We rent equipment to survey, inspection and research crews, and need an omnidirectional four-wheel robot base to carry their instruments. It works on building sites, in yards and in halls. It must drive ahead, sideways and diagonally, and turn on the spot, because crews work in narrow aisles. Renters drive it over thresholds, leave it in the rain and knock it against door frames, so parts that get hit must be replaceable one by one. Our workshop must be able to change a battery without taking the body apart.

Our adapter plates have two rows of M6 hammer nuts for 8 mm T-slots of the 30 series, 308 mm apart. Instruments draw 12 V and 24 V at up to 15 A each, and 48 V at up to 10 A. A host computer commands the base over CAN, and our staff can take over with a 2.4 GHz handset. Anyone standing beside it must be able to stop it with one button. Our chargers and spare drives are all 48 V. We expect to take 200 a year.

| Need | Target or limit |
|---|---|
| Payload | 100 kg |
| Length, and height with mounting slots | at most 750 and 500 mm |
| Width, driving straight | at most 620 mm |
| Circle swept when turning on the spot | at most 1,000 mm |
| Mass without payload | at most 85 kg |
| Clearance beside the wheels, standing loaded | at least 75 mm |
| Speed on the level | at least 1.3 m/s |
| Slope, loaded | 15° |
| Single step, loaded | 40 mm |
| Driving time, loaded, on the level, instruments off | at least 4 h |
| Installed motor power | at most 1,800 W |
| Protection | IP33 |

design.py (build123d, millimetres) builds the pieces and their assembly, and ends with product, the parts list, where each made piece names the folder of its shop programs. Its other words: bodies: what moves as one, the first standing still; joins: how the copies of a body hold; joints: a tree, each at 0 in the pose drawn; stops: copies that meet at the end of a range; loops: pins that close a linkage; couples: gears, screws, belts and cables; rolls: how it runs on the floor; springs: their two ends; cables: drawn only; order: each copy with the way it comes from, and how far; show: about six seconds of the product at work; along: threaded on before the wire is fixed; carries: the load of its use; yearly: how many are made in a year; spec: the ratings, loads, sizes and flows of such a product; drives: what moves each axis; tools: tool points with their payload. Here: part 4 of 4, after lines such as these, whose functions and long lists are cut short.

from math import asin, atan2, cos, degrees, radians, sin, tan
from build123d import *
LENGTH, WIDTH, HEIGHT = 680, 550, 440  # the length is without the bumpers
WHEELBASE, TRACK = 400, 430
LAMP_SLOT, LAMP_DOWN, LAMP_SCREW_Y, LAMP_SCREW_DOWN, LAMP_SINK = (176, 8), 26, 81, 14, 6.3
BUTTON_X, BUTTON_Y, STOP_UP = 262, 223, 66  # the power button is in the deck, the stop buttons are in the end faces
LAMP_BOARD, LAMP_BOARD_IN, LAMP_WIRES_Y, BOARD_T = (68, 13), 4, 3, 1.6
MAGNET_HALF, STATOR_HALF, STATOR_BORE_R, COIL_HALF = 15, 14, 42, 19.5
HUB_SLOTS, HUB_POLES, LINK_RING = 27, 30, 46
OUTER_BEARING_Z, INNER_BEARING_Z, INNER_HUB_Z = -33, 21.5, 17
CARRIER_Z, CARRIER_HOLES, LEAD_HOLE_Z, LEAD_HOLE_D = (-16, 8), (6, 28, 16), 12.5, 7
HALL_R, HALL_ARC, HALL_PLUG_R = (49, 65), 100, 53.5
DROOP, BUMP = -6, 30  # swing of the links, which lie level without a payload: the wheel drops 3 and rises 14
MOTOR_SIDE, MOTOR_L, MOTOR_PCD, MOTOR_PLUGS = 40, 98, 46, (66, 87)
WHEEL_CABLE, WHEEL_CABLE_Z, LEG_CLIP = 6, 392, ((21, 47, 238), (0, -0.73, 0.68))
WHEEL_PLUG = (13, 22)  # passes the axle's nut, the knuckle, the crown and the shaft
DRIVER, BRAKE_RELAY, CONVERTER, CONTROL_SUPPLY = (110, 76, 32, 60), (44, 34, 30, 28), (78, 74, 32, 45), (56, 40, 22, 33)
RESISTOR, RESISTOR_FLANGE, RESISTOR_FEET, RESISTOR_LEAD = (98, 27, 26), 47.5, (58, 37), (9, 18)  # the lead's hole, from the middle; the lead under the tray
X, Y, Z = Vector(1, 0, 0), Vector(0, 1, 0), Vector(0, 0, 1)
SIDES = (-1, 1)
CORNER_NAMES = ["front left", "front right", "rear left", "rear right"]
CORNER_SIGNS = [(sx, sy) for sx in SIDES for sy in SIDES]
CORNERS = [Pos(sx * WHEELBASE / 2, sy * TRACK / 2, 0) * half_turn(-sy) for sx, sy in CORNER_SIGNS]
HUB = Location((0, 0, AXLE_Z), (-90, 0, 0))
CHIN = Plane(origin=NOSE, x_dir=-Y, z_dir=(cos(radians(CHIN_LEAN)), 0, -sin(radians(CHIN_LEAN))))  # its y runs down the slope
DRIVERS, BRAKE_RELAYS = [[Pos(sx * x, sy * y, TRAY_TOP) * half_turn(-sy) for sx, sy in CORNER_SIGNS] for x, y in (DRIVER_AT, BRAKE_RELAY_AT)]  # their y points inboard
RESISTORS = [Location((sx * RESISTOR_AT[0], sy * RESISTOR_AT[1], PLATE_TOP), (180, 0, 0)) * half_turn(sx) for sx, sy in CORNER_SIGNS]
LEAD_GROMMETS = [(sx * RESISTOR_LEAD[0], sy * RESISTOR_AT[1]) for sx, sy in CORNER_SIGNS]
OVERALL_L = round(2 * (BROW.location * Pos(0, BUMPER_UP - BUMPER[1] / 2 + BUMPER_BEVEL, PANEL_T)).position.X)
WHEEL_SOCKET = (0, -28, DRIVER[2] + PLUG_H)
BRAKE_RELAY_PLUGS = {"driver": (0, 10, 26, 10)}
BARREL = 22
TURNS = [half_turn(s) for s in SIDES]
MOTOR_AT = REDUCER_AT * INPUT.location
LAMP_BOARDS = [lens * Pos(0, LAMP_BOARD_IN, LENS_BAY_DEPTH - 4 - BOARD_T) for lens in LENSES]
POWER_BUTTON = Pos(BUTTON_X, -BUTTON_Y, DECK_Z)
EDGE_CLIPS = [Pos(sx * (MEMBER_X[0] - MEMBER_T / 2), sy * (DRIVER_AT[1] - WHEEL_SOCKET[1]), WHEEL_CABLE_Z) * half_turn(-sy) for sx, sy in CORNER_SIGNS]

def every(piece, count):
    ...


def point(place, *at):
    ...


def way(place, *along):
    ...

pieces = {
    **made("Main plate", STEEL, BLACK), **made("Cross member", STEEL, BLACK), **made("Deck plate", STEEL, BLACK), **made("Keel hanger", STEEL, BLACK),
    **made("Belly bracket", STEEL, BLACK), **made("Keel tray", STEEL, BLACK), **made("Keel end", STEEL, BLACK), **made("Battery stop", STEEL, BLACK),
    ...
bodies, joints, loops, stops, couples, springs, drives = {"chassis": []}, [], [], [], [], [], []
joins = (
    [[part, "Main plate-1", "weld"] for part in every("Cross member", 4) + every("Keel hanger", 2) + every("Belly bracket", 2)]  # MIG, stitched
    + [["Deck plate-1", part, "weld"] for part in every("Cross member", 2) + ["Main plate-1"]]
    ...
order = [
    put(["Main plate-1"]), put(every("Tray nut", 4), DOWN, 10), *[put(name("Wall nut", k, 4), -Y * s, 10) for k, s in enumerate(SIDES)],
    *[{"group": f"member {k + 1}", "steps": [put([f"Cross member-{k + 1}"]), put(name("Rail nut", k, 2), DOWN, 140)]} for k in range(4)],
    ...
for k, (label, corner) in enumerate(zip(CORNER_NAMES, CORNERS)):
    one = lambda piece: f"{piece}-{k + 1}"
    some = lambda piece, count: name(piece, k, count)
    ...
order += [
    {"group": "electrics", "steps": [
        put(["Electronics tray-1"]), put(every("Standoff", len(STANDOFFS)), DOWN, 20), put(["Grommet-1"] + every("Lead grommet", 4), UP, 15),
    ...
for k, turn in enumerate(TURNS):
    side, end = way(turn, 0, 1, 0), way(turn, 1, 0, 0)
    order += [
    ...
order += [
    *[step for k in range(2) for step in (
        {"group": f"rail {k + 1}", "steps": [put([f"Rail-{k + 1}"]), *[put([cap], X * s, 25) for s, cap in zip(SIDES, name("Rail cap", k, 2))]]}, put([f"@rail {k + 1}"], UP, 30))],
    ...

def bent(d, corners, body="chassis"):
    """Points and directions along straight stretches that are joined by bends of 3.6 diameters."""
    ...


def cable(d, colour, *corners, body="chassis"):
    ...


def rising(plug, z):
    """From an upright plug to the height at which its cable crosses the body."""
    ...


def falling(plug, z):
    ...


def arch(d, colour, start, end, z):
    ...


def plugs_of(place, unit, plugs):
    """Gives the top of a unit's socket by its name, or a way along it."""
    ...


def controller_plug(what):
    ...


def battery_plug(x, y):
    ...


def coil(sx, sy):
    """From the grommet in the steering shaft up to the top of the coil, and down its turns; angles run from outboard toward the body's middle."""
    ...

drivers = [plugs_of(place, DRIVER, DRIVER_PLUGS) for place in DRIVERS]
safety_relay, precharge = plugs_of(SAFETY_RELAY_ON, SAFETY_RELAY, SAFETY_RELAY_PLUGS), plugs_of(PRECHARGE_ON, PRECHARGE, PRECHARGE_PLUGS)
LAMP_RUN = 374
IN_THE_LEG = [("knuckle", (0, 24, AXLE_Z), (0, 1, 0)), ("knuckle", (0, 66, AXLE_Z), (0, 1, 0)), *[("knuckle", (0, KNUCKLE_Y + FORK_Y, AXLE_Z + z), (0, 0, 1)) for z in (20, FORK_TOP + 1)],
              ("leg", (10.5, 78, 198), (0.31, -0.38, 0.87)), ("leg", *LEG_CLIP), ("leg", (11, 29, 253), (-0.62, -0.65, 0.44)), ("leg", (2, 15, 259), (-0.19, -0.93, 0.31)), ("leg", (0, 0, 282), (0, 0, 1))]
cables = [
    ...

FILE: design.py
    cable(3, "grey", *rising(point(POWER_BUTTON, 0, 0, -BARREL), 337), (BUTTON_X, 30, 337), (0, 42, 337), (-45, 50, 337), *falling(controller_plug("power"), 337)),
    arch(3, "violet", battery_plug(-6, -6), controller_plug("battery"), 326),
    cable(3, "violet", *rising(controller_plug("drivers"), 345), (-124, 190, 345), *falling(drivers[1]("bus out"), 345)),
    cable(4, "violet", *rising(safety_relay("enable"), 368), (-2, -190, 368), *falling(drivers[0]("bus in"), 368)),
    *[arch(4, "violet", drivers[a]("bus out"), drivers[b]("bus in"), 344) for a, b in ((0, 2), (3, 1))],
    cable(4, "violet", *rising(drivers[2]("bus out"), 342), *[(146, s * 190, 342) for s in SIDES], *falling(drivers[3]("bus in"), 342)),
    *[cable(3, "grey", *[point(turn * CHIN.location, 0, LAMP_SCREW_DOWN + 7, -z) for z in (11, 30)], (s * 260, -s * 30, 318), *falling(controller_plug(f"{end} light"), 318))
      for s, turn, end in zip(SIDES, TURNS, ("front", "rear"))],
]
for board in LAMP_BOARDS:
    start, inside = [point(board, 0, LAMP_WIRES_Y, z) for z in (0, -30)]
    sx, sy = [1 if v > 0 else -1 for v in start[:2]]
    lane = sy * (34 + 2 * sx)
    cables.append(cable(2.5, "grey", start, inside, (sx * 280, lane, LAMP_RUN), *falling(controller_plug(f"{CORNER_NAMES[CORNER_SIGNS.index((sx, sy))]} lamp"), LAMP_RUN)))
for k, (label, corner, (sx, sy)) in enumerate(zip(CORNER_NAMES, CORNERS, CORNER_SIGNS)):
    hub, knuckle, driver, turns = corner * HUB, f"{label} knuckle", drivers[k], coil(sx, sy)
    in_hub = lambda d, colour, *corners: cable(d, colour, *[point(hub, *c) for c in corners], body=knuckle)
    power, encoder = [point(corner * MOTOR_AT, 0, -MOTOR_SIDE / 2 - 7, z) for z in MOTOR_PLUGS]
    lead = point(RESISTORS[k], -RESISTOR[0] / 2, 0, RESISTOR_LEAD[1])
    cables += [
        {"d": WHEEL_CABLE, "finish": "black rubber", "through": [[f"{label} {body}", point(corner, *at), way(corner, *along)] for body, at, along in IN_THE_LEG] + turns
         + bent(WHEEL_CABLE, [turns[-1][1], EDGE_CLIPS[k].position + X * sx * 9.5, *falling(point(DRIVERS[k] * Pos(WHEEL_SOCKET), 0, 0, WHEEL_PLUG[1]), WHEEL_CABLE_Z)])[1:]},
        cable(4, "orange", *rising(power, 396), *falling(driver("steering"), 380)), cable(3, "green", *rising(encoder, 392), *falling(driver("encoder"), 370 + 18 * (sx * sy > 0))),
        arch(4.5, "black", plugs_of(BRAKE_RELAYS[k], BRAKE_RELAY, BRAKE_RELAY_PLUGS)("driver"), driver("brake"), 345),
        cable(4, "white", lead, (*LEAD_GROMMETS[k], lead[2]), (*LEAD_GROMMETS[k], 344 + 9 * (sx * sy > 0)), *falling(driver("chopper"), 344 + 9 * (sx * sy > 0))),
        # the wheel cable's cores inside the hub: three phases, Hall board, encoder
        *[in_hub(1.8, colour, (x, y, 24), (x, y, LEAD_HOLE_Z + dz), (20, y, LEAD_HOLE_Z + dz), (*end, STATOR_HALF + 1.8))
          for colour, x, y, dz, end in zip(("yellow", "green", "blue"), (-1, -1.5, -1), (-1.9, 0, 1.9), (-0.5, -1, -0.5), [(LINK_RING * cos(radians(a)), LINK_RING * sin(radians(a))) for a in (-13, 0, 13)])],
        in_hub(1.8, "grey", (0.6, 0, 24), (0.6, 0, LEAD_HOLE_Z + 1.2), (31, 0, LEAD_HOLE_Z + 1.2), (41, 0, COIL_HALF + 3), (HALL_PLUG_R - 2, 0, COIL_HALF + 3)),
        in_hub(1.8, "grey", (0, 0, OUTER_BEARING_Z + 8), (0, 0, -10), (-2.8, 0, 0), (-2.8, 0, 24)),
    ]

SPIN_ANGLE = round(degrees(atan2(WHEELBASE, TRACK)))


def pose(steering, wheels=None):
    return {**{f"{label} steering": a for label, a in zip(CORNER_NAMES, steering)}, **{f"{label} drive": a for label, a in zip(CORNER_NAMES, wheels or [])}}


product = {
    "name": "Four-wheel-steer, four-wheel-drive robot chassis",
    "yearly": 200,
    "pieces": pieces, "bodies": bodies, "joins": joins, "joints": joints, "loops": loops, "stops": stops, "couples": couples, "springs": springs,
    "drives": drives, "cables": cables, "order": order,
    "rolls": {"along": [1, 0, 0], "wheels": [[f"{label} drive", f"Tyre-{k + 1}"] for k, label in enumerate(CORNER_NAMES)]},
    "tools": [{"on": "Rail-1", "at": [0, 0, HEIGHT], "payload_kg": 100}],  # both rails carry it
    "carries": [{"on": every("Rail", 2), "newtons": 1000}],
    "show": [
        {"move": {"roll": -400}, "seconds": 1.2},
        {"move": pose([30, 30, -30, -30]), "seconds": 0.6},  # both axles steer
        {"move": pose([90, 90, 90, 90]), "seconds": 0.9},  # sideways
        {"move": pose([-SPIN_ANGLE * sx * sy for sx, sy in CORNER_SIGNS]), "seconds": 1.1},  # spin on the spot
        {"move": pose([0, 0, 0, 0]), "seconds": 0.6},
        {"move": {f"{label} suspension": BUMP - 4 for label in CORNER_NAMES}, "seconds": 0.4},
        {"move": {f"{label} suspension": 0 for label in CORNER_NAMES}, "seconds": 0.4},
        {"move": {"roll": 0}, "seconds": 1.2},
    ],
    # rain and spray are shed by shell, gaskets and lips; the 2 mm gaps behind the chins face the floor, and let out what seeps past the side panels' ends, below the tray's top
    "spec": {"size": [OVERALL_L, WIDTH, HEIGHT], "grams": 68400, "volts": 48, "watts": 1800, "ip": 33},
}
